**Kick-off: 500 mL disposable vacuum filter unit**

Cell culture labs filter media and buffers half a litre at a time, then store the filtrate. They want a single-use bottle-top vacuum filter: a funnel on a receiver bottle, delivered sterile, with the bottle closed afterwards for storage. We plan 250,000 units a year at a factory cost under €5, packed and sterilised.

**Needs**
- Funnel and bottle each hold 500 mL, readable every 50 mL.
- 0.1 µm filtration, at least 50 cm² of exposed filter, taking little protein out of the medium.
- Pumps normally pull 50 kPa below atmosphere; one left running reaches 93 kPa.
- No filtrate in the pump line. No dust on the filtrate when air returns.
- The funnel also fits the labs' own GL45 bottles (45 mm thread, 4 mm pitch, right hand, 24 mm from rim to shoulder).
- Hoses of 8, 10 and 12 mm bore.
- Gloved hands seal and open it with no more than 2 N·m.
- Ready for use, but without its hose, it fits a cabinet space 130 mm wide, 160 mm deep and 250 mm high.
- It stands on a 10° slope with the funnel full and the bottle empty.
- At most 250 g complete, because it all becomes waste.
- Use at 4 to 37 °C. Gamma sterilised in its bag. No adhesive or metal touches the liquid.

**Existing bench dock**
A lifting arm enters from behind, between funnel and bottle. It is 70 mm wide and 8 mm high, and ends 27 mm from the bottle's axis. Two sleeves of 3.4 mm bore rise 7 mm above it, 25 mm apart and 32 mm behind the axis. They locate the funnel on pins.

**Our shop**
We are a clean-room plastics moulder. Our bottle-blowing moulds open in two halves only, with no other moving parts.

**Design reasoning**

**What the vacuum really loads**

At 93 kPa the bottle wants to collapse and its floor wants to lift. The funnel is loaded less than it seems. Atmosphere presses the membrane down, but outside the neck it also presses up under the funnel's floor, so the two nearly cancel. What remains acts over the sealing circle, 20.2 mm in radius: 0.093 × π × 20.2² = 119 N, which pulls funnel and bottle together. The seal therefore gets tighter in use, and the floor needs real strength only across the neck.

**Filter area sets the width**

A 47 mm disc with a 2 mm sealed edge exposes only 14.5 cm², and a cup of that bore would be 288 mm tall for 500 mL. A 75 mm disc exposes 39.6 cm². A 90 mm disc leaves an 86 mm circle, or 58 cm², and allows a wide, low cup. I take a bought PES disc, 0.13 mm thick. It wets with water alone and binds little protein, where nylon binds much more.

**Where the air leaves**

A vacuum port in the bottle's wall would have to be plugged for storage. I put it in the funnel, so the port is thrown away with the funnel and the bottle keeps one opening. Filtrate falls through a central spout, and air rises round it to a side hole. The spout ends 12.8 mm below the hole's lower edge, to keep drops out of the hose. A cotton fibre plug in the vacuum tube catches dust when air returns.

**Splitting the funnel at the membrane**

In a one-piece funnel the disc would have to be sealed at the bottom of a deep cup, with nothing to clamp its edge afterwards. I split it into a collar and a cup. The disc lies in an open seat 90.4 mm across and is heat sealed to a 2 mm land. The cup is then welded on, and its foot nips the sealed edge by 0.04 mm.

Sixteen ring ribs, 1 mm wide at 2.4 mm pitch, carry the membrane. Eight radial channels, 1.6 mm wide, break the rings and lead to slots over the spout. The floor falls 0.7 mm to the middle. It is 1.7 mm thick. Taken as a solid disc of 19.5 mm radius, simply supported at its edge, it sees 1.26 × 0.093 × (19.5/1.7)² = 15 MPa, against about 40 for polystyrene. The slots raise this locally and the spout stiffens it, so it needs a test.

**One neck, two closures**

The GL45 thread is given. A flat rim spreads the closing force over a 2.3 mm band. I raise a lip 0.6 mm wide on the rim, which gives nearly four times the pressure on a soft gasket. With friction arms of about 8 mm in the thread and 10 mm on the gasket, 1.5 N·m gives 1500/18 = 83 N. The gasket is a flat silicone ring, drawn 16% squeezed. The storage cap uses the same thread and the same gasket, so one cutting die serves both.

A skirt 84 mm across gives the gloved hand more leverage than the 50 mm socket inside it. Its back is cut away in an arch 12 mm high and 75 to 79 mm wide for the dock's arm. Two 3 mm pins drop 6 mm into the raised sleeves.

**A bottle our moulds can make**

Blowing the bottle whole is the obvious route. Our two-half moulds can't release a round push-up in the base, and they can't form a straight bore behind the thread. Injection moulding it in one piece fails too, because a core some 90 mm wide can't come out through a 38 mm neck. So the body is moulded with an open heel, the core leaves downward, and a separate base is welded on 11 mm above the bench.

The wall is 2 mm. As a plain tube of 47 mm radius and 95 mm length it would buckle near 0.92 × 3,200 × (2/47)^2.5 × 47/95 = 0.54 MPa. At 1 mm that drops to about 0.1 MPa, which leaves hardly any margin over 0.093. Two finger recesses narrow the grip to 82 mm. The base, taken as flat, would see 1.26 × 0.093 × (46/2.4)² = 43 MPa, too much for polystyrene. How far its push-up lowers that must be worked out before release.

The base stands on a ring 76.8 mm across. With the cup full and the bottle empty, the centre of mass is near 160 mm, and the moving liquid surface makes it act like 170 mm. The tipping angle is atan(38.4/170), about 13°.

**Materials against €5 and 250 g**

Cup, collar, lid, bottle and base are clear medical polystyrene. Polycarbonate is tougher but costs more per kilogram, and the stresses worked out so far, the base's apart, don't ask for it. Glass is twice as dense, and the bottle is nearly half the mass, so a glass bottle would take the unit past 300 g. Cap and hose adapter are polypropylene, which gives a little where it is screwed or wedged on.

**Hose adapter**

Three plain steps of 13.8, 11.6 and 9.4 mm stretch the 12, 10 and 8 mm hoses by 12% or more. The adapter wedges on a 6% taper, 8 mm deep, with 4 mm in reserve. The soft socket both holds and seals, and pulling it off vents the bottle.

**What moulding asks of the shapes**

At 250,000 a year, injection moulds suit all the polystyrene and polypropylene pieces.
- **Collar:** a slide forms the vacuum tube and an unscrewing core forms the thread. The core can turn out only past plain round faces, so the ring behind the gasket's shoulder is nearly 6 mm thick and cools slowly.
- **Cup:** it draws off its taper, with ticks and numbers at most 0.2 mm proud and sloped above and below.
- **Bottle:** it parts through the finger recesses. Its inside narrows all the way up, which thickens the wall above them.
- **Gaskets:** die cut from 2 mm silicone sheet.

Membrane and fibre plug are bought.

**Assembly**

1. Weld the bottle to its base.
2. Lay the membrane in the collar and heat seal it. Weld on the cup.
3. Press in the neck gasket, then the fibre plug.
4. Screw the funnel onto the bottle and lay the lid on.
5. Press the second gasket into the cap.
6. Bag with the cap and the loose adapter, then irradiate. The user pushes the adapter on.

**Check against the brief**

- **500 mL, marked every 50 mL:** volume and marks met in both vessels. In the cup, 63.8 mm at a mean radius of 50 mm gives 501 mL; in the bottle, 81.4 mm at 44.2 mm gives 500 mL. Raised numbers stand in the gaps at every 100 mL, because bare ticks would have to be counted. The cup has 10.6 mm above its top mark.
- **Filter:** area met at 58 cm² against 50. Pore size and protein binding are to be tested on the bought disc.
- **93 kPa:** the base's stress has to be worked out; then to be tested, above all at the finger recesses, the floor slots and the base weld.
- **Clean pump line, clean returning air:** to be tested.
- **GL45 bottles:** thread and depth met: the collar reaches 20 mm below the rim, of the 24 there. A broad flat glass rim squeezes the gasket less than our lip, so that seal is to be tested, as is the storage cap's.
- **Hoses:** sizes met; grip to be tested.
- **2 N·m:** designed for 1.5; to be tested. Only the gasket stops the thread, so the squeeze depends on the hand.
- **Space:** met, at 115.9 wide, 142.5 deep with the adapter, and 221.4 high, in 130 × 160 × 250.
- **10° slope:** met by calculation. The unit tips at about 13°. With 7.6 mm above the top mark, the liquid would reach the cup's rim at about 8°. The rim therefore stands 10.6 mm above the mark, which holds the liquid to atan(10.6/53), about 11°.
- **Mass:** met, 218 g of 250 with the cap.
- **Dock:** the sizes fit, as arm and sleeves are 15 mm high and the gap from shoulder to arch is 16 mm. The weight hangs ahead of the arm's end, so the pins' bending has to be worked out; then lifting by the arm is to be tested.
- **4 to 37 °C and gamma:** materials chosen for both; to be tested.
- **No adhesive or metal:** met, as all pieces are plastic, silicone or cotton, and none is glued.
- **€5:** not costed, which must be done before moulds are ordered. Polystyrene and the shared die-cut gasket serve it.

Another weakness remains. The empty unit weighs about 2 N, and the nozzle's end overhangs the standing ring by 46 mm. A hose load of 2 × 38.4/46 = 1.7 N there tips it, so a heavy hose needs support. The model has none: the base must widen, or the buyer be asked for a hose clip on the bench.

design.py (build123d, millimetres) builds the pieces and their assembly, and ends with product, the parts list, where each made piece names the folder of its shop programs. Its other words: bodies: what moves as one, the first standing still; joins: how the copies of a body hold; joints: a tree, each at 0 in the pose drawn; holds_by: the pair that keeps a setting, or hand, or load; loose: taken away before the rest moves; order: each copy with the way it comes from, and how far; show: about six seconds of the product at work; comes_out: pulls right out; beside: lies by the product; carries: the load of its use; yearly: how many are made in a year; spec: the ratings, loads, sizes and flows of such a product.

FILE: design.py
"""500 mL bottle-top vacuum filter unit with a 0.1 µm PES membrane."""
from math import hypot, radians, sqrt, tan

from build123d import *


DRAFT, ROOT_BLEND = tan(radians(0.7)), 0.4
THREAD_R, ROOT_R, PITCH, TURNS = 22.5, 21, 4, 2  # GL45 x 4, right hand; neck (44.7) and caps (45.3) are both drawn at 45
CREST_R = THREAD_R - 0.34 * PITCH  # the crests of a female GL45 thread
SPIGOT_PLAY, DIRECTOR = 0.2, 0.3  # ultrasonic welds: play at the locating lip, and how much of the ridge melts
TICK_LONG, TICK_CREST, NUMBER_GAP, TOP_NUMBER_GAP = 7.5, 0.3, 13, 20
NUMERAL_W, NUMERAL_RISE, NUMERAL_PITCH, POST_W = 2.2, 2.3, 3.8, 0.6
# Each numeral's level bars, at foot (-1), middle (0) and head (1), then its upright posts: side, foot and head
NUMERALS = {"0": ([-1, 1], [(-1, -1, 1), (1, -1, 1)]), "1": ([], [(0, -1, 1)]), "2": ([-1, 0, 1], [(-1, -1, 0), (1, 0, 1)]),
            "3": ([-1, 0, 1], [(1, -1, 1)]), "4": ([0], [(-1, 0, 1), (1, -1, 1)]), "5": ([-1, 0, 1], [(-1, 0, 1), (1, -1, 0)]),
            "m": ([0], [(-1, -1, 0), (0, -1, 0), (1, -1, 0)]), "L": ([-1], [(-1, -1, 1)])}
ON_BASE = Align.CENTER, Align.CENTER, Align.MIN

# Bottle and its base: z = 0 on the bench
BOTTLE_WALL, BOTTLE_TURN, BOTTLE_TICK_PROUD = 2, -6, 0.35
BOTTLE_H = 132.3  # GL45 neck: 24 from shoulder to rim
LIP_R, LIP_W, LIP_H, LIP_FLANK = 20.2, 0.6, 0.5, 0.3  # a narrow lip on the rim sinks into the gasket
RIM_Z = BOTTLE_H - LIP_H
FOOT_R, BASE_Z, HEEL_R, SHOULDER_R = 48.4, 11, 10, 8
FLANK = (FOOT_R, BASE_Z), (47, 52), (41.8, 106.3)  # an arc from heel to shoulder
PUNT_R, PUNT_H, PAD_R, PAD_T = 30, 5, 7, 0.6
BASE_WALL, BASE_LIP_T, BASE_LIP_H, PUNT_BLEND = 2.4, 1, 2, 10
GRIP_WALL, THROAT_BLEND = 1.6, 5
BEAD_R, BEAD_Z, BEAD_H, NECK_Z, THREAD_FOOT = 23.3, 108.2, 1.4, 111.8, 114.5
THREAD_TOP = THREAD_FOOT + TURNS * PITCH
GRIP_FLOOR, GRIP_Z, GRIP_R, GRIP_SPAN, GRIP_BLEND = 41, 81.3, 19.3, 96, 6
BOTTLE_TICKS = 11.7, 19.2, 26.7, 34.2, 41.8, 49.6, 57.5, 65.6, 74.2, 83.8

# Collar: z = 0 at the skirt's lower edge, as for cup and lid
SKIRT_Z, WALL = 112.3, 1.6
SKIRT_R, SKIRT_H, SKIRT_BLEND = 41.6, 29.5, 2.5
ARCH_W, ARCH_H, ARCH_LEAN, ARCH_R = 79, 12, 2, 3
FLOOR_R, SEAM_R, SEAM_Z = 47.3, 48.2, 36
RIM_BAND = 2.2  # the top of the rim's side is upright, to take parting and gate below the weld face
MEMBRANE_D, MEMBRANE_T, MEMBRANE_Z, OPEN_R = 90, 0.13, 31.7, 43
POCKET_R = (MEMBRANE_D + 0.4) / 2  # filter seat, 0.4 over the disc
GROOVE_DEEP, FALL, RIB_W, RIB_PITCH, RIBS, RIB_DRAFT = 0.5, 0.7, 1, 2.4, 16, 3
CHANNELS, CHANNEL_W, SLOT_R, SLOT_LONG = 8, 1.6, 5.1, 3.4
SOCKET_R = 25
SPOUT_R, SPOUT_WALL, SPOUT_Z = 8.5, 1.1, 10.5
GASKET_D, GASKET_BORE, GASKET_T, SQUEEZE = 43, 37, 2, 0.32  # 40 Shore A, free sizes; the closing torque sets the squeeze
LIP_Z, LEAD_IN = BOTTLE_H - SKIRT_Z, THREAD_FOOT - SKIRT_Z
SEAT_Z, SEAT_R = LIP_Z + GASKET_T - SQUEEZE, 19.5  # the flat shoulder behind the gasket
GASKET_Z = SEAT_Z - GASKET_T
GUSSET_ANGLES, GUSSET_T, GUSSET_FOOT, GUSSET_TOP_R = (0, 28, 152, 180), 1.3, (26.5, 12.5), 35
PIN_R, PIN_PITCH, PIN_Y, PIN_Z = 1.5, 25, 32, 13
TIE_T, TIE_LONG, PIN_FREE = 1.4, 7, 6  # a rib from each pin to the skirt, which leaves the pin's end free
PORT_Z, PORT_D, BOSS_START, BOSS_END, PORT_END = 25.5, 10, 23, 48, 60
PORT_THROAT, PORT_BORE, PLUG_SEAT, PORT_LEAD_IN, TAPER = 4.4, 5.1, 6.1, 0.5, 0.06
PLUG_D, PLUG_LONG, PLUG_Y = 7, 10, 49.5  # free sizes
IN_FLOOR = SKIRT_H + 0.3  # where walls and ribs end, inside the floor

# Cup
CUP_Z, CUP_R, CUP_WALL, FLANGE_R, FLANGE_T = 106.2, 54.3, 1.3, 55.4, 1.4  # 10.6 over the top mark, against spilling on a 10° slope
NIP, WELD_GAP, TOE_R = 0.04, 0.1, 43.4  # the weld sinks until the foot nips the membrane; melt fills the gap that is left
TOE_Z = MEMBRANE_Z + MEMBRANE_T - NIP
CUP_FLANK = (SEAM_R, SEAM_Z + WELD_GAP), (52.4, 70), (CUP_R, CUP_Z - FLANGE_T)  # an arc from seam to flange
CUP_TURN, CUP_TICK_PROUD = 3, 0.2
CUP_TICKS = 39.6, 46.5, 53.2, 59.7, 66, 72.1, 78.1, 84, 89.9, 95.6

# Lid
LID_R, LID_EDGE_Z, LID_TOP_Z, LID_WALL, LID_FLARE = 115.9 / 2, 100, 109.1, 1.2, 0.8
RING_R, RING_W, DISH_R, DISH_SLOPE, DISH_DEEP, DIMPLE_R, DIMPLE_DEEP = 55.6, 1.5, 47, 4, 1.4, 3.6, 0.8
LUGS, LUG_W, LUG_Z, LUG_PLAY, VENT_GAP, LID_TURN = 4, 2.4, 101.6, 0.2, 0.5, -15

# Hose adapter: z = 0 at its mouth
STEPS, STEP_LONG, STEP_CONE, NOSE = (13.8, 11.6, 9.4), 10, 0.3, 2  # 1.12 x hose bores of 12, 10 and 8, or more
NOZZLE_D, NOZZLE_BORE, PLUG_STOP = 7.6, 5, 5.6
ADAPTER_FLANGE, ENGAGED, WEDGE = (17, 2.5), 8, 0.02
ADAPTER_LONG = ADAPTER_FLANGE[1] + len(STEPS) * STEP_LONG

# Storage cap: z = 0 at its mouth
CAP_WALL, CAP_DISC_R, CAP_DISC_H, CAP_RIBS, CAP_RIB_R = 2, 31, 6.7, 60, 0.6
CAP_RING_R, CAP_RIM_H, CAP_PAD_R, CAP_AT = 25.5, 1.2, 3, (150, 20, 0)
CAP_H = SEAT_Z + CAP_WALL
CAP_TOP = CAP_H + CAP_RIM_H
DISC_Z = CAP_TOP - CAP_DISC_H


def section(*corners):
    """A face in the XZ plane through corners (r, z) or (r, z, radius)."""
    with BuildSketch(Plane.XZ) as face:
        Polygon(*[c[:2] for c in corners], align=None)
        for r, z, radius in [c for c in corners if len(c) == 3]:
            fillet(face.vertices().sort_by_distance((r, z, 0))[0], radius)
    return face.sketch


def director(r, z, high=DIRECTOR):
    """Corners of the ridge under a weld face, from the inside out."""
    return (r - high, z), (r, z - high), (r + high, z)


def gl45_bore():
    """Corners of the bore of socket and cap, from the gasket's shoulder to the mouth. The gasket's recess is no wider than the thread's
    crests, so that the core can turn out through them; the thread runs out in the cone that leads the gasket in"""
    return (CREST_R, SEAT_Z, ROOT_BLEND), (CREST_R, GASKET_Z), (THREAD_R, LIP_Z - 1.5), (THREAD_R, LEAD_IN), (THREAD_R + 0.5, 0)


def numbers(levels):
    """The strokes of the numbers at the hundreds: bars (x, z) and posts (x, z, height)."""
    bars, posts, reach = [], [], NUMERAL_RISE + 0.6
    for n, z in enumerate(levels[1::2], 1):
        text = f"{n}00mL" if z == levels[-1] else f"{n}00"
        for place, sign in enumerate(text):
            x = (place - (len(text) - 1) / 2) * NUMERAL_PITCH
            level, upright = NUMERALS[sign]
            bars += [(x, z + end * NUMERAL_RISE) for end in level]
            posts += [(x + side * NUMERAL_W / 2, z + (foot + head) / 2 * reach, (head - foot) * reach) for side, foot, head in upright]
    return bars, posts


def ticks(flank, levels, proud):
    """Raised graduations on the front of a vessel whose outside is the arc through flank; the hundreds are split for their numbers.
    Ticks and numbers slope above and below, to draw out of the mould."""
    wall = Edge.make_three_point_arc(*flank)
    bars, posts = numbers(levels)

    def radius(z):
        return wall.arc_center.X + sqrt(wall.radius**2 - (z - wall.arc_center.Y) ** 2)

    with BuildPart() as marks:
        for z in sorted({*levels, *[bar[1] for bar in bars]}):
            r = radius(z)
            revolve(section((r + proud, z - TICK_CREST / 2), (r + proud, z + TICK_CREST / 2), (r - 0.4, z + 1), (r - 0.4, z - 1)), Axis.Z)
        with BuildSketch(Plane.XZ):
            for n, z in enumerate(levels, 1):
                reach = ((TOP_NUMBER_GAP if z == levels[-1] else NUMBER_GAP) + TICK_LONG) / 2
                with Locations(*([(0, z)] if n % 2 else [(-reach, z), (reach, z)])):
                    Rectangle(TICK_LONG, TICK_CREST + 1)
            with Locations(*bars):
                Rectangle(NUMERAL_W + 0.8, TICK_CREST + 1)
        extrude(amount=LID_R, mode=Mode.INTERSECT)
    # The numbers' posts, a hair lower than the bars that they run into
    with BuildPart() as graduations:
        for z in levels[1::2]:
            low, high = z - NUMERAL_RISE, z + NUMERAL_RISE
            revolve(section((radius(low) + proud - 0.05, low), (radius(high) + proud - 0.05, high),
                            (radius(high) - 0.6, high + 1), (radius(low) - 0.6, low - 1)), Axis.Z)
        with BuildSketch(Plane.XZ):
            for x, z, tall in posts:
                with Locations((x, z)):
                    Rectangle(POST_W, tall)
        extrude(amount=LID_R, mode=Mode.INTERSECT)
        add(marks.part)
    return graduations.part


def grip(radius, run_out=0):
    """What a finger recess takes away: a round bar, bent about the bottle, with ball ends; or its lower half, drafted on upward by run_out."""
    with BuildSketch(Plane.XZ) as half:
        with BuildLine():
            if run_out:
                TangentArc((0, -radius), (radius, 0), tangent=(1, 0))
                Polyline((radius, 0), (radius + run_out * DRAFT, run_out), (0, run_out), (0, -radius))
            else:
                TangentArc((0, -radius), (0, radius), tangent=(1, 0))
                Line((0, radius), (0, -radius))
        make_face()
    start = Rot(0, 0, -GRIP_SPAN / 2) * Pos(GRIP_FLOOR + GRIP_R, 0, GRIP_Z) * Rot(0, 0, 180)
    end = start * revolve(half.sketch, Axis.Z, 90, mode=Mode.PRIVATE)
    with BuildPart() as bar:
        revolve(start * half.sketch, Axis.Z, GRIP_SPAN)
        add(end)
        mirror(end, about=Plane.XZ)
    return bar.part


def bottle_form(inset, neck, neck_blend, recess):
    """The bottle as a solid, so far inside its outer face; neck is the line (r, z) from shoulder to rim."""
    heel, belly, shoulder = [(r - inset, z - drop * inset) for (r, z), drop in zip(FLANK, (0, 0, 1))]
    with BuildPart() as form:
        with BuildSketch(Plane.XZ) as outline:
            with BuildLine():
                ThreePointArc(heel, belly, shoulder)
                Polyline(shoulder, *neck, (0, RIM_Z), (0, BASE_Z), heel)
            make_face()
            for corner, radius in ((shoulder, SHOULDER_R - inset), (neck[0], neck_blend)):
                fillet(outline.vertices().sort_by_distance(corner)[0], radius)
        revolve(axis=Axis.Z)
        # Finger recesses
        with PolarLocations(0, 2):
            add(recess, mode=Mode.SUBTRACT)
        fillet([e for e in form.edges(Select.NEW) if abs(e.center().Z - GRIP_Z) < 2 * GRIP_R], GRIP_BLEND - inset)
    return form.part


def bottle_outside():
    ramp = THREAD_R - ROOT_R
    neck = [(BEAD_R, BEAD_Z), (BEAD_R, BEAD_Z + BEAD_H), (ROOT_R, NECK_Z), (ROOT_R, THREAD_FOOT - ramp), (THREAD_R, THREAD_FOOT),
            (THREAD_R, THREAD_TOP), (ROOT_R, THREAD_TOP + ramp), (ROOT_R, RIM_Z)]
    with BuildPart() as outside:
        add(bottle_form(0, neck, 2 * ROOT_BLEND, grip(GRIP_R)))
        with PolarLocations(0, 2):
            add(ticks(FLANK, BOTTLE_TICKS, BOTTLE_TICK_PROUD))
    return outside.part


def bottle_room():
    """The inside narrows all the way up: straight through the neck, and from the recesses' floors to the shoulder"""
    bore, throat_z = ROOT_R - BOTTLE_WALL, BEAD_Z - BOTTLE_WALL + 0.3
    neck = [(bore, throat_z), (bore - (RIM_Z - throat_z) * DRAFT, RIM_Z)]
    return bottle_form(BOTTLE_WALL, neck, THROAT_BLEND, grip(GRIP_R + GRIP_WALL, BOTTLE_H - GRIP_Z))


def make_bottle():
    with BuildPart() as bottle:
        add(bottle_outside())
        add(bottle_room(), mode=Mode.SUBTRACT)
        # Sealing lip
        inner, outer = LIP_R - LIP_W / 2, LIP_R + LIP_W / 2
        revolve(section((inner - LIP_FLANK, RIM_Z), (outer + LIP_FLANK, RIM_Z), (outer, BOTTLE_H), (inner, BOTTLE_H)), Axis.Z)
        # The ridge that melts into the base
        revolve(section(*director(FOOT_R - BOTTLE_WALL / 2, BASE_Z)), Axis.Z)
    return bottle.part


def make_base():
    """A round push-up with a pad in its crown, inside a closed standing ring; the lip locates the bottle on the weld face."""
    lip, top, pad, stand = FOOT_R - BOTTLE_WALL - SPIGOT_PLAY, BASE_Z + BASE_LIP_H, PUNT_H - PAD_T, FOOT_R - HEEL_R
    heel_out, heel_in = (FOOT_R, HEEL_R), (lip - BASE_LIP_T - 0.1, HEEL_R - 1)
    with BuildPart() as base:
        with BuildSketch(Plane.XZ) as wall:
            with BuildLine():
                for z, heel in ((0, heel_out), (BASE_WALL, heel_in)):
                    TangentArc((0, z + PUNT_H), (PUNT_R, z), tangent=(1, 0))
                    Line((PUNT_R, z), (stand, z))
                    TangentArc((stand, z), heel, tangent=(1, 0))
                Polyline(heel_out, FLANK[0], (lip, BASE_Z), (lip - 0.2, top), (lip - BASE_LIP_T, top), heel_in)
                Line((0, PUNT_H), (0, PUNT_H + BASE_WALL))
            make_face()
            fillet(wall.vertices().filter_by_position(Axis.X, PUNT_R - 1, PUNT_R + 1), PUNT_BLEND)
            Polygon((0, pad), (PAD_R, pad), (PAD_R + 1, pad + 1), (0, pad + 1), align=None)
        revolve(axis=Axis.Z)
    return base.part


def support_grid():
    """Ring ribs round a hub carry the membrane; radial channels break them"""
    high = MEMBRANE_Z - SKIRT_H
    flare, hub = high * tan(radians(RIB_DRAFT)), OPEN_R - (RIBS + 1) * RIB_PITCH + RIB_W
    with BuildPart() as grid:
        with BuildSketch(Plane.XZ), Locations(*[(OPEN_R - n * RIB_PITCH + RIB_W / 2, SKIRT_H + high / 2) for n in range(1, RIBS + 1)]):
            Trapezoid(RIB_W + 2 * flare, high, 90 - RIB_DRAFT)
        revolve(axis=Axis.Z)
        with BuildSketch(Plane.XY.offset(MEMBRANE_Z)), PolarLocations(hub + OPEN_R / 2, CHANNELS):
            Rectangle(OPEN_R, CHANNEL_W)
        extrude(amount=-high, taper=RIB_DRAFT, mode=Mode.SUBTRACT)
        with Locations((0, 0, SKIRT_H)):
            Cone(hub + flare, hub, high, align=ON_BASE)
    return grid.part


def gusset():
    foot_z, inner = GUSSET_FOOT[1], SOCKET_R - 1
    with BuildPart() as rib:
        with BuildSketch(Plane.XY.offset(IN_FLOOR)):
            Rectangle(2 * FLOOR_R, GUSSET_T)
        extrude(amount=foot_z - IN_FLOOR, taper=0.6)
        extrude(section((inner, foot_z), GUSSET_FOOT, (GUSSET_TOP_R, IN_FLOOR), (inner, IN_FLOOR)), WALL, both=True, mode=Mode.INTERSECT)
    return rib.part


def port_core():
    """The tapered bore of the vacuum tube, with the plug's seat and a lead-in at its mouth; a step keeps the plug out of the bottle."""
    start, mouth = SEAT_R - 2, PLUG_SEAT / 2 + PLUG_LONG * DRAFT
    with BuildPart() as core:
        bore = section((0, start), (PORT_THROAT / 2, start), (PORT_BORE / 2, PLUG_Y), (PLUG_SEAT / 2, PLUG_Y),
                       (mouth, PORT_END - PORT_LEAD_IN), (mouth + PORT_LEAD_IN, PORT_END), (0, PORT_END))
        with Locations(Location((0, 0, PORT_Z), (-90, 0, 0))):
            add(revolve(bore, Axis.Z, mode=Mode.PRIVATE))
    return core.part


def make_collar(tube_d=PORT_D):
    lean, groove_z, boss = SKIRT_H * DRAFT, MEMBRANE_Z - GROOVE_DEEP, PORT_D / 2 + 0.1
    skirt_in, spout_in, spout_lean = SKIRT_R - WALL, SPOUT_R - SPOUT_WALL, (IN_FLOOR - SPOUT_Z) * DRAFT
    with BuildPart() as collar:
        # Floor, falling to the middle, with the weld rim above it and the skirt below
        revolve(section((0, SKIRT_H - FALL), (skirt_in, SKIRT_H, 2 * ROOT_BLEND), (skirt_in + lean, 0), (SKIRT_R, 0),
                        (SKIRT_R + lean, SKIRT_H, SKIRT_BLEND), (FLOOR_R, SKIRT_H, 0.8), (SEAM_R, SEAM_Z - RIM_BAND), (SEAM_R, SEAM_Z),
                        (SEAM_R - WALL, SEAM_Z), (POCKET_R, MEMBRANE_Z), (OPEN_R, MEMBRANE_Z, 0.2), (OPEN_R - 0.1, groove_z),
                        (0, groove_z - FALL)), Axis.Z)
        # Arch for the dock's arm, its outer edge rounded for the gloved hand that turns the skirt
        with BuildSketch(Plane.XZ) as arch:
            Polygon((-ARCH_W / 2, 0), (ARCH_W / 2, 0), (ARCH_W / 2 - ARCH_LEAN, ARCH_H), (ARCH_LEAN - ARCH_W / 2, ARCH_H), align=None)
            fillet(arch.vertices().group_by(Axis.Y)[-1], ARCH_R)
        extrude(amount=-FLOOR_R, mode=Mode.SUBTRACT)
        fillet([e for e in collar.edges(Select.NEW) if e.center().Z > 1 and hypot(e.center().X, e.center().Y) > SKIRT_R], ROOT_BLEND)
        # GL45 socket with the gasket's shoulder, and the spout: plain round faces, so that the thread's core can turn out
        socket = section((SOCKET_R, 0), (SOCKET_R + lean, IN_FLOOR), (SEAT_R - (IN_FLOOR - SEAT_Z) * DRAFT, IN_FLOOR),
                         (SEAT_R, SEAT_Z), *gl45_bore())
        spout = section((spout_in, SPOUT_Z), (SPOUT_R, SPOUT_Z), (SPOUT_R + spout_lean, IN_FLOOR), (spout_in - spout_lean, IN_FLOOR))
        for wall in (socket, spout):
            revolve(wall, Axis.Z)
            fillet(collar.edges(Select.NEW).filter_by(GeomType.CIRCLE).filter_by_position(Axis.Z, PORT_Z, SKIRT_H), ROOT_BLEND)
        rib = gusset()
        for angle in GUSSET_ANGLES:
            add(rib, rotation=(0, 0, angle))
        # Dock pins, tied to the skirt
        pin = section((0, PIN_Z), (PIN_R, PIN_Z, PIN_R - 0.2), (PIN_R + (IN_FLOOR - PIN_Z) * DRAFT, IN_FLOOR), (0, IN_FLOOR))
        with Locations((-PIN_PITCH / 2, PIN_Y), (PIN_PITCH / 2, PIN_Y)):
            add(revolve(pin, Axis.Z, mode=Mode.PRIVATE))
        with BuildSketch(Plane.XY.offset(IN_FLOOR)), Locations((0, PIN_Y + TIE_LONG / 2)), GridLocations(PIN_PITCH, 0, 2, 1):
            Rectangle(TIE_T, TIE_LONG)
        extrude(amount=PIN_Z + PIN_FREE - IN_FLOOR, taper=0.6)
        # Vacuum tube from within the socket's wall, webbed up to the floor, with a 6% taper for the adapter
        with BuildSketch(Plane.XZ.offset(-BOSS_START)):
            with Locations((0, PORT_Z)):
                Circle(boss)
            Polygon((-boss, PORT_Z), (boss, PORT_Z), (boss + 0.1, IN_FLOOR + 0.5), (-boss - 0.1, IN_FLOOR + 0.5), align=None)
        extrude(amount=BOSS_START - BOSS_END)
        with Locations(Location((0, BOSS_END, PORT_Z), (-90, 0, 0))):
            Cone(tube_d / 2, (tube_d - TAPER * (PORT_END - BOSS_END)) / 2, PORT_END - BOSS_END, align=ON_BASE)
        add(port_core(), mode=Mode.SUBTRACT)
        # Each channel of the grid ends in a slot over the spout
        add(support_grid())
        with BuildSketch(Plane.XY.offset(MEMBRANE_Z)), PolarLocations(SLOT_R, CHANNELS):
            SlotOverall(SLOT_LONG, CHANNEL_W - 0.2)
        extrude(amount=-2 * WALL, taper=RIB_DRAFT, mode=Mode.SUBTRACT)
    return collar.part


def make_cup():
    seam, belly, neck = CUP_FLANK
    spigot, ridge = SEAM_R - WALL - SPIGOT_PLAY, director(SEAM_R - WALL / 2, seam[1], DIRECTOR + WELD_GAP)
    inside = [(r - CUP_WALL, z) for r, z in ((SEAM_R + 0.3, SEAM_Z + 1.8), belly, (CUP_R, CUP_Z))]
    foot = (TOE_R, TOE_Z), (POCKET_R - SPIGOT_PLAY, TOE_Z)
    with BuildPart() as cup:
        with BuildSketch(Plane.XZ) as wall:
            with BuildLine():
                ThreePointArc(*CUP_FLANK)
                Polyline(neck, (FLANGE_R, CUP_Z - FLANGE_T), (FLANGE_R, CUP_Z), inside[2])
                ThreePointArc(*inside)
                # The spigot locates the cup and its rounded foot clamps the membrane's sealed edge; the ridge melts into the collar's rim
                Polyline(inside[0], (spigot - CUP_WALL, SEAM_Z + 0.6), *foot, (spigot, seam[1]), *ridge, seam)
            make_face()
            for corner in (neck, inside[0], inside[2], *foot):
                fillet(wall.vertices().sort_by_distance(corner)[0], ROOT_BLEND)
        revolve(axis=Axis.Z)
        add(ticks(CUP_FLANK, CUP_TICKS, CUP_TICK_PROUD), rotation=(0, 0, CUP_TURN))
    return cup.part


def lid_panel(z):
    """The line of the lid's top at level z, from the dimple out over the dish."""
    dish, dimple = z - DISH_DEEP, z - DISH_DEEP - DIMPLE_DEEP
    return [(0, dimple), (DIMPLE_R / 2, dimple), (DIMPLE_R, dish), (DISH_R - DISH_SLOPE, dish), (DISH_R, z)]


def make_lid():
    under, edge, lug_r = CUP_Z + VENT_GAP, LID_R - LID_FLARE, FLANGE_R + LUG_PLAY
    over = under + LID_WALL
    # Lugs centre the lid and stand it off the rim, so that air can follow the liquid
    with BuildPart() as lug:
        with BuildSketch(Plane.YZ), Locations((0, over)):
            SlotOverall(2 * (over - LUG_Z), LUG_W, rotation=90)
        extrude(amount=LID_R)
        extrude(section((CUP_R - WALL, under + 0.3), (CUP_R - WALL, CUP_Z), (lug_r, CUP_Z), (lug_r + 0.1, LUG_Z + 1.5),
                        (LID_R - LID_WALL, LUG_Z - 0.5), (edge - LID_WALL / 2, under + 0.3)), LUG_W, both=True, mode=Mode.INTERSECT)
    with BuildPart() as lid:
        revolve(section(*lid_panel(under), (edge - LID_WALL + 0.1, under, ROOT_BLEND), (LID_R - LID_WALL, LID_EDGE_Z), (LID_R, LID_EDGE_Z),
                        (edge, over, LID_WALL), (RING_R, over, 0.3), (RING_R - 0.2, LID_TOP_Z, 0.4), (RING_R - RING_W + 0.4, LID_TOP_Z, 0.4),
                        (RING_R - RING_W, over, ROOT_BLEND), *lid_panel(over)[::-1]), Axis.Z)
        with PolarLocations(0, LUGS):
            add(lug.part)
    return lid.part


def make_adapter():
    """The socket is as deep as the tube is long, so that a slack taper wedges further on; its floor keeps the plug from being drawn out."""
    flange_d, flange_t = ADAPTER_FLANGE
    mouth, deep = PORT_D - TAPER * (PORT_END - BOSS_END - ENGAGED) - WEDGE, PORT_END - BOSS_END
    outside = [(flange_d / 2, 0), (flange_d / 2 - 0.1, flange_t, 0.5)]
    for n, d in enumerate(STEPS):
        z = flange_t + n * STEP_LONG
        outside += [(d / 2, z, ROOT_BLEND), ((d - STEP_CONE) / 2, z + STEP_LONG - NOSE)]
    bore = [(mouth / 2 + 0.5, 0), ((mouth - TAPER * 0.5) / 2, 0.5), ((mouth - TAPER * deep) / 2, deep, ROOT_BLEND),
            (PLUG_STOP / 2, deep + 1), (NOZZLE_BORE / 2, ADAPTER_LONG)]
    with BuildPart() as adapter:
        revolve(section(*outside, (NOZZLE_D / 2, ADAPTER_LONG), *bore[::-1]), Axis.Z)
    return adapter.part


def make_cap():
    """The ceiling backs a gasket like the collar's, which seals on the rim of any GL45 neck, whatever its bore."""
    sleeve, brim = THREAD_R + CAP_WALL, CAP_DISC_R - CAP_WALL
    with BuildPart() as cap:
        # GL45 sleeve under a wide disc with a raised rim and gate pad
        revolve(section((0, SEAT_Z), *gl45_bore(), (sleeve - SEAT_Z * DRAFT, 0),
                        (sleeve, SEAT_Z, ROOT_BLEND), (CAP_RING_R + 0.6, SEAT_Z), (CAP_RING_R + 2.6, CAP_TOP - CAP_WALL, ROOT_BLEND),
                        (brim, CAP_TOP - CAP_WALL, ROOT_BLEND), (brim + 0.3, DISC_Z), (CAP_DISC_R, DISC_Z), (CAP_DISC_R - 0.2, CAP_TOP, 1),
                        (CAP_RING_R + 2, CAP_TOP), (CAP_RING_R, CAP_H, 1), (CAP_PAD_R, CAP_H, 1), (CAP_PAD_R / 2, CAP_TOP), (0, CAP_TOP)), Axis.Z)
        # Grip ribs
        with Locations((0, 0, DISC_Z)), PolarLocations(CAP_DISC_R - 0.1, CAP_RIBS):
            Cone(CAP_RIB_R, CAP_RIB_R - 0.1, CAP_DISC_H - 1.2, align=ON_BASE)
    return cap.part


def make_gasket():
    with BuildPart() as gasket:
        with BuildSketch():
            Circle(GASKET_D / 2)
            Circle(GASKET_BORE / 2, mode=Mode.SUBTRACT)
        extrude(amount=GASKET_T)
    return gasket.part


def make_membrane():
    with BuildPart() as membrane:
        Cylinder(MEMBRANE_D / 2, MEMBRANE_T, align=ON_BASE)
    return membrane.part


def make_plug():
    with BuildPart() as plug:
        Cylinder(PLUG_D / 2, PLUG_LONG, align=ON_BASE)
    return plug.part


PORT_HEIGHT = SKIRT_Z + PORT_Z

if __name__ == "__main__":
    assembly = Compound(children=[
        Location((0, 0, 0), (0, 0, BOTTLE_TURN)) * make_bottle(),  # Bottle-1
        Location((0, 0, 0)) * make_base(),  # Bottle base-1
        Location((0, 0, SKIRT_Z)) * make_collar(),  # Collar-1
        Location((0, 0, SKIRT_Z + MEMBRANE_Z)) * make_membrane(),  # Membrane-1
        Location((0, 0, SKIRT_Z)) * make_cup(),  # Cup-1
        Location((0, 0, SKIRT_Z), (0, 0, LID_TURN)) * make_lid(),  # Lid-1
        Location((0, 0, SKIRT_Z + GASKET_Z)) * make_gasket(),  # Neck gasket-1
        Location((0, PLUG_Y, PORT_HEIGHT), (-90, 0, 0)) * make_plug(),  # Vent plug-1
        Location((0, PORT_END - ENGAGED, PORT_HEIGHT), (-90, 0, 0)) * make_adapter(),  # Hose adapter-1
        Location(CAP_AT) * make_cap(),  # Storage cap-1
        Location(CAP_AT) * Location((0, 0, GASKET_Z)) * make_gasket(),  # Neck gasket-2
    ])


def gl45(male, low, high):
    return [{"male": male, "d": 2 * THREAD_R, "pitch": PITCH, "from": [0, 0, low], "to": [0, 0, high]}]


NECK_THREAD, SOCKET_THREAD = gl45(True, THREAD_FOOT, THREAD_TOP), gl45(False, LEAD_IN, GASKET_Z)
UP, DOWN, BACK = [0, 0, 1], [0, 0, -1], [0, 1, 0]
OFF_ANGLE, SEAL_ANGLE, LID_LIFT, ADAPTER_PULL = 360 * TURNS + 30, 360 * SQUEEZE / PITCH, 30, 15
NOZZLE_END = PORT_END - ENGAGED + ADAPTER_LONG
BY_SKIRT = {"joint": "funnel", "grip": "Collar-1", "at": [SKIRT_R, 0, SKIRT_Z + (ARCH_H + SKIRT_H) / 2], "hold": "Bottle-1",
            "by": [["Neck gasket-1", "Bottle-1"], ["Collar-1", "Bottle-1"]], "source": "usual for such joints"}
BY_NOZZLE = {"joint": "adapter", "grip": "Hose adapter-1", "at": [STEPS[0] / 2, PORT_END, PORT_HEIGHT], "hold": "Collar-1",
             "by": [["Hose adapter-1", "Collar-1"]], "source": "worked"}
BY_RIM = {"joint": "lid", "grip": "Lid-1", "at": [LID_R, 0, SKIRT_Z + LUG_Z], "hold": "Cup-1", "by": ["weight"], "source": "worked"}

product = {
    "name": "500 mL bottle-top vacuum filter unit, 0.1 µm PES",
    "yearly": 250000,
    "pieces": {
        "Bottle": {"folder": "bottle", "material": "PS medical", "finish": "clear", "threads": NECK_THREAD},
        "Bottle base": {"folder": "base", "material": "PS medical", "finish": "clear"},
        "Collar": {"folder": "collar", "material": "PS medical", "finish": "clear", "threads": SOCKET_THREAD},
        "Cup": {"folder": "cup", "material": "PS medical", "finish": "clear"},
        "Lid": {"folder": "lid", "material": "PS medical", "finish": "clear"},
        "Neck gasket": {"folder": "gasket", "material": "silicone", "finish": "clear"},
        "Hose adapter": {"folder": "adapter", "material": "PP medical", "finish": "clear"},
        "Storage cap": {"folder": "cap", "material": "PP medical", "finish": "white plastic", "threads": SOCKET_THREAD},
        "Membrane": {"bought": "PES membrane filter disc 90 mm, 0.1 µm", "material": "PES", "finish": "white plastic", "grams": 0.3},
        "Vent plug": {"bought": "cotton fibre filter plug 7 x 10", "material": "felt", "finish": "white felt", "grams": 0.05},
    },
    "bodies": {"bottle": ["Bottle-1", "Bottle base-1"], "funnel": ["Collar-1", "Membrane-1", "Cup-1", "Neck gasket-1", "Vent plug-1"],
               "lid": ["Lid-1"], "adapter": ["Hose adapter-1"]},
    "joins": [["Membrane-1", "Collar-1", "weld"],  # a heat seal: the PS melts into the pores and the PES stays solid
              ["Cup-1", "Collar-1", "weld"], ["Bottle-1", "Bottle base-1", "weld"],  # ultrasonic
              ["Neck gasket-1", "Collar-1", "press"], ["Neck gasket-2", "Storage cap-1", "press"],  # squeezed by the recess behind the thread
              ["Vent plug-1", "Collar-1", "press"]],  # squeezed by the bore, against a step
    "joints": [
        {"name": "funnel", "type": "screw", "on": "bottle", "moves": "funnel", "at": [0, 0, BOTTLE_H], "axis": UP, "pitch": PITCH,
         "range": [0, OFF_ANGLE], "comes_out": True, "holds_by": ["Neck gasket-1", "Bottle-1"]},
        {"name": "lid", "type": "slide", "on": "funnel", "moves": "lid", "at": [0, 0, SKIRT_Z + CUP_Z], "axis": UP,
         "range": [0, LID_LIFT], "loose": True},
        {"name": "adapter", "type": "slide", "on": "funnel", "moves": "adapter", "at": [0, PORT_END, PORT_HEIGHT], "axis": BACK,
         "range": [0, ADAPTER_PULL], "loose": True, "holds_by": ["Hose adapter-1", "Collar-1"]},
    ],
    "beside": ["Storage cap-1", "Neck gasket-2"],
    "carries": [{"on": ["Collar-1"], "newtons": 140}],  # full vacuum over the neck, and the liquid
    "order": [
        {"put": ["Bottle base-1"]},
        {"put": ["Bottle-1"], "from": UP, "travel": 10},
        {"group": "funnel", "steps": [
            {"put": ["Collar-1"]},
            {"put": ["Membrane-1"], "from": UP, "travel": 10},
            {"put": ["Cup-1"], "from": UP, "travel": 10},
            {"put": ["Neck gasket-1"], "from": DOWN, "travel": 25},
            {"put": ["Vent plug-1"], "from": BACK, "travel": 15}]},
        {"put": ["@funnel"], "from": UP, "travel": 25},  # screwed down for the last two turns
        {"put": ["Hose adapter-1"], "from": BACK, "travel": ADAPTER_PULL},  # bagged loose, and fitted by the user
        {"put": ["Lid-1"], "from": UP, "travel": LID_LIFT},
        {"group": "cap", "steps": [{"put": ["Storage cap-1"]}, {"put": ["Neck gasket-2"], "from": DOWN, "travel": 25}]},
        {"put": ["@cap"], "from": UP, "travel": 40},
    ],
    "show": [{"move": {"lid": LID_LIFT}, "seconds": 0.8}, {"move": {"lid": 0}, "seconds": 0.8},
             {"move": {"adapter": ADAPTER_PULL}, "seconds": 0.6}, {"move": {"adapter": 0}, "seconds": 0.6},
             {"move": {"funnel": OFF_ANGLE}, "seconds": 2}, {"move": {"funnel": 0}, "seconds": 1.5}],
    "spec": {
        "size": [None, None, SKIRT_Z + LID_TOP_Z], "grams": 218,
        "mates": [["Bottle-1", "GL45 neck"], ["Collar-1", "GL45 cap"], ["Storage cap-1", "GL45 cap"]],
        "wetted": ["Cup-1", "Membrane-1", "Collar-1", "Neck gasket-1", "Bottle-1", "Bottle base-1", "Storage cap-1", "Neck gasket-2"],
        "meets": ["water"], "range_c": [4, 37], "bar": 0.93,  # a vacuum, not a pressure inside
        "loads": [{"in": "Bottle-1", "bar": -0.93}, {"in": "Bottle base-1", "bar": -0.93}],
        "flows": [{"of": "water", "bar": 0.5, "in": [0, 0, SKIRT_Z + CUP_TICKS[-1]], "out": [0, 0, SKIRT_Z + SPOUT_Z + 1]},
                  {"of": "air", "bar": -0.5, "in": [0, 0, FLANK[2][1]], "out": [0, NOZZLE_END - 1, PORT_HEIGHT], "bore": 4}],
        "acts": [
            {"act": "lift", "mate": "bench", "grip": "Bottle-1", "at": [GRIP_FLOOR, 0, GRIP_Z], "by": ["weight"],
             "curve": [[0, 0], [2, 2], [100, 2]], "source": "worked"},
            {"act": "screw funnel tight", "from": 360 * TURNS, "to": 0, **BY_SKIRT,
             "curve": [[360 * TURNS, 20], [SEAL_ANGLE, 20], [SEAL_ANGLE / 2, 700], [0, 1500]]},
            {"act": "push adapter on", "from": ADAPTER_PULL, "to": 0, **BY_NOZZLE, "curve": [[ADAPTER_PULL, 0], [WEDGE / TAPER, 0.1], [0, 40]]},
            {"act": "hose on barb", "mate": "hose 8", "grip": "Hose adapter-1", "at": [0, NOZZLE_END, PORT_HEIGHT], "hold": "Collar-1",
             "by": ["rubber hose stretched over the step"], "curve": [[0, 0], [2, 10], [STEP_LONG, 25]], "source": "usual for such hoses"},
            {"act": "lift lid", "from": 0, "to": LID_LIFT, **BY_RIM, "curve": [[0, 0.16], [LID_LIFT, 0.16]]},
            {"act": "lay lid on", "from": LID_LIFT, "to": 0, **BY_RIM, "curve": [[LID_LIFT, -0.16], [0, -0.16]]},
            {"act": "pull adapter off", "from": 0, "to": ADAPTER_PULL, **BY_NOZZLE, "curve": [[0, 32], [WEDGE / TAPER, 0.1], [ADAPTER_PULL, 0]]},
            {"act": "unscrew funnel", "from": 0, "to": OFF_ANGLE, **BY_SKIRT,
             "curve": [[0, 900], [SEAL_ANGLE / 2, 450], [SEAL_ANGLE, 20], [OFF_ANGLE, 20]]},
            {"act": "screw cap", "mate": "GL45 neck", "grip": "Storage cap-1", "at": [CAP_AT[0] + CAP_DISC_R, CAP_AT[1], DISC_Z + CAP_DISC_H / 2],
             "hold": "Bottle-1", "by": [["Neck gasket-2", "Bottle-1"], ["Storage cap-1", "Bottle-1"]],
             "curve": [[0, 20], [360 * TURNS - SEAL_ANGLE, 20], [360 * TURNS - SEAL_ANGLE / 2, 700], [360 * TURNS, 1500]],
             "source": "usual for such caps"},
        ],
    },
}
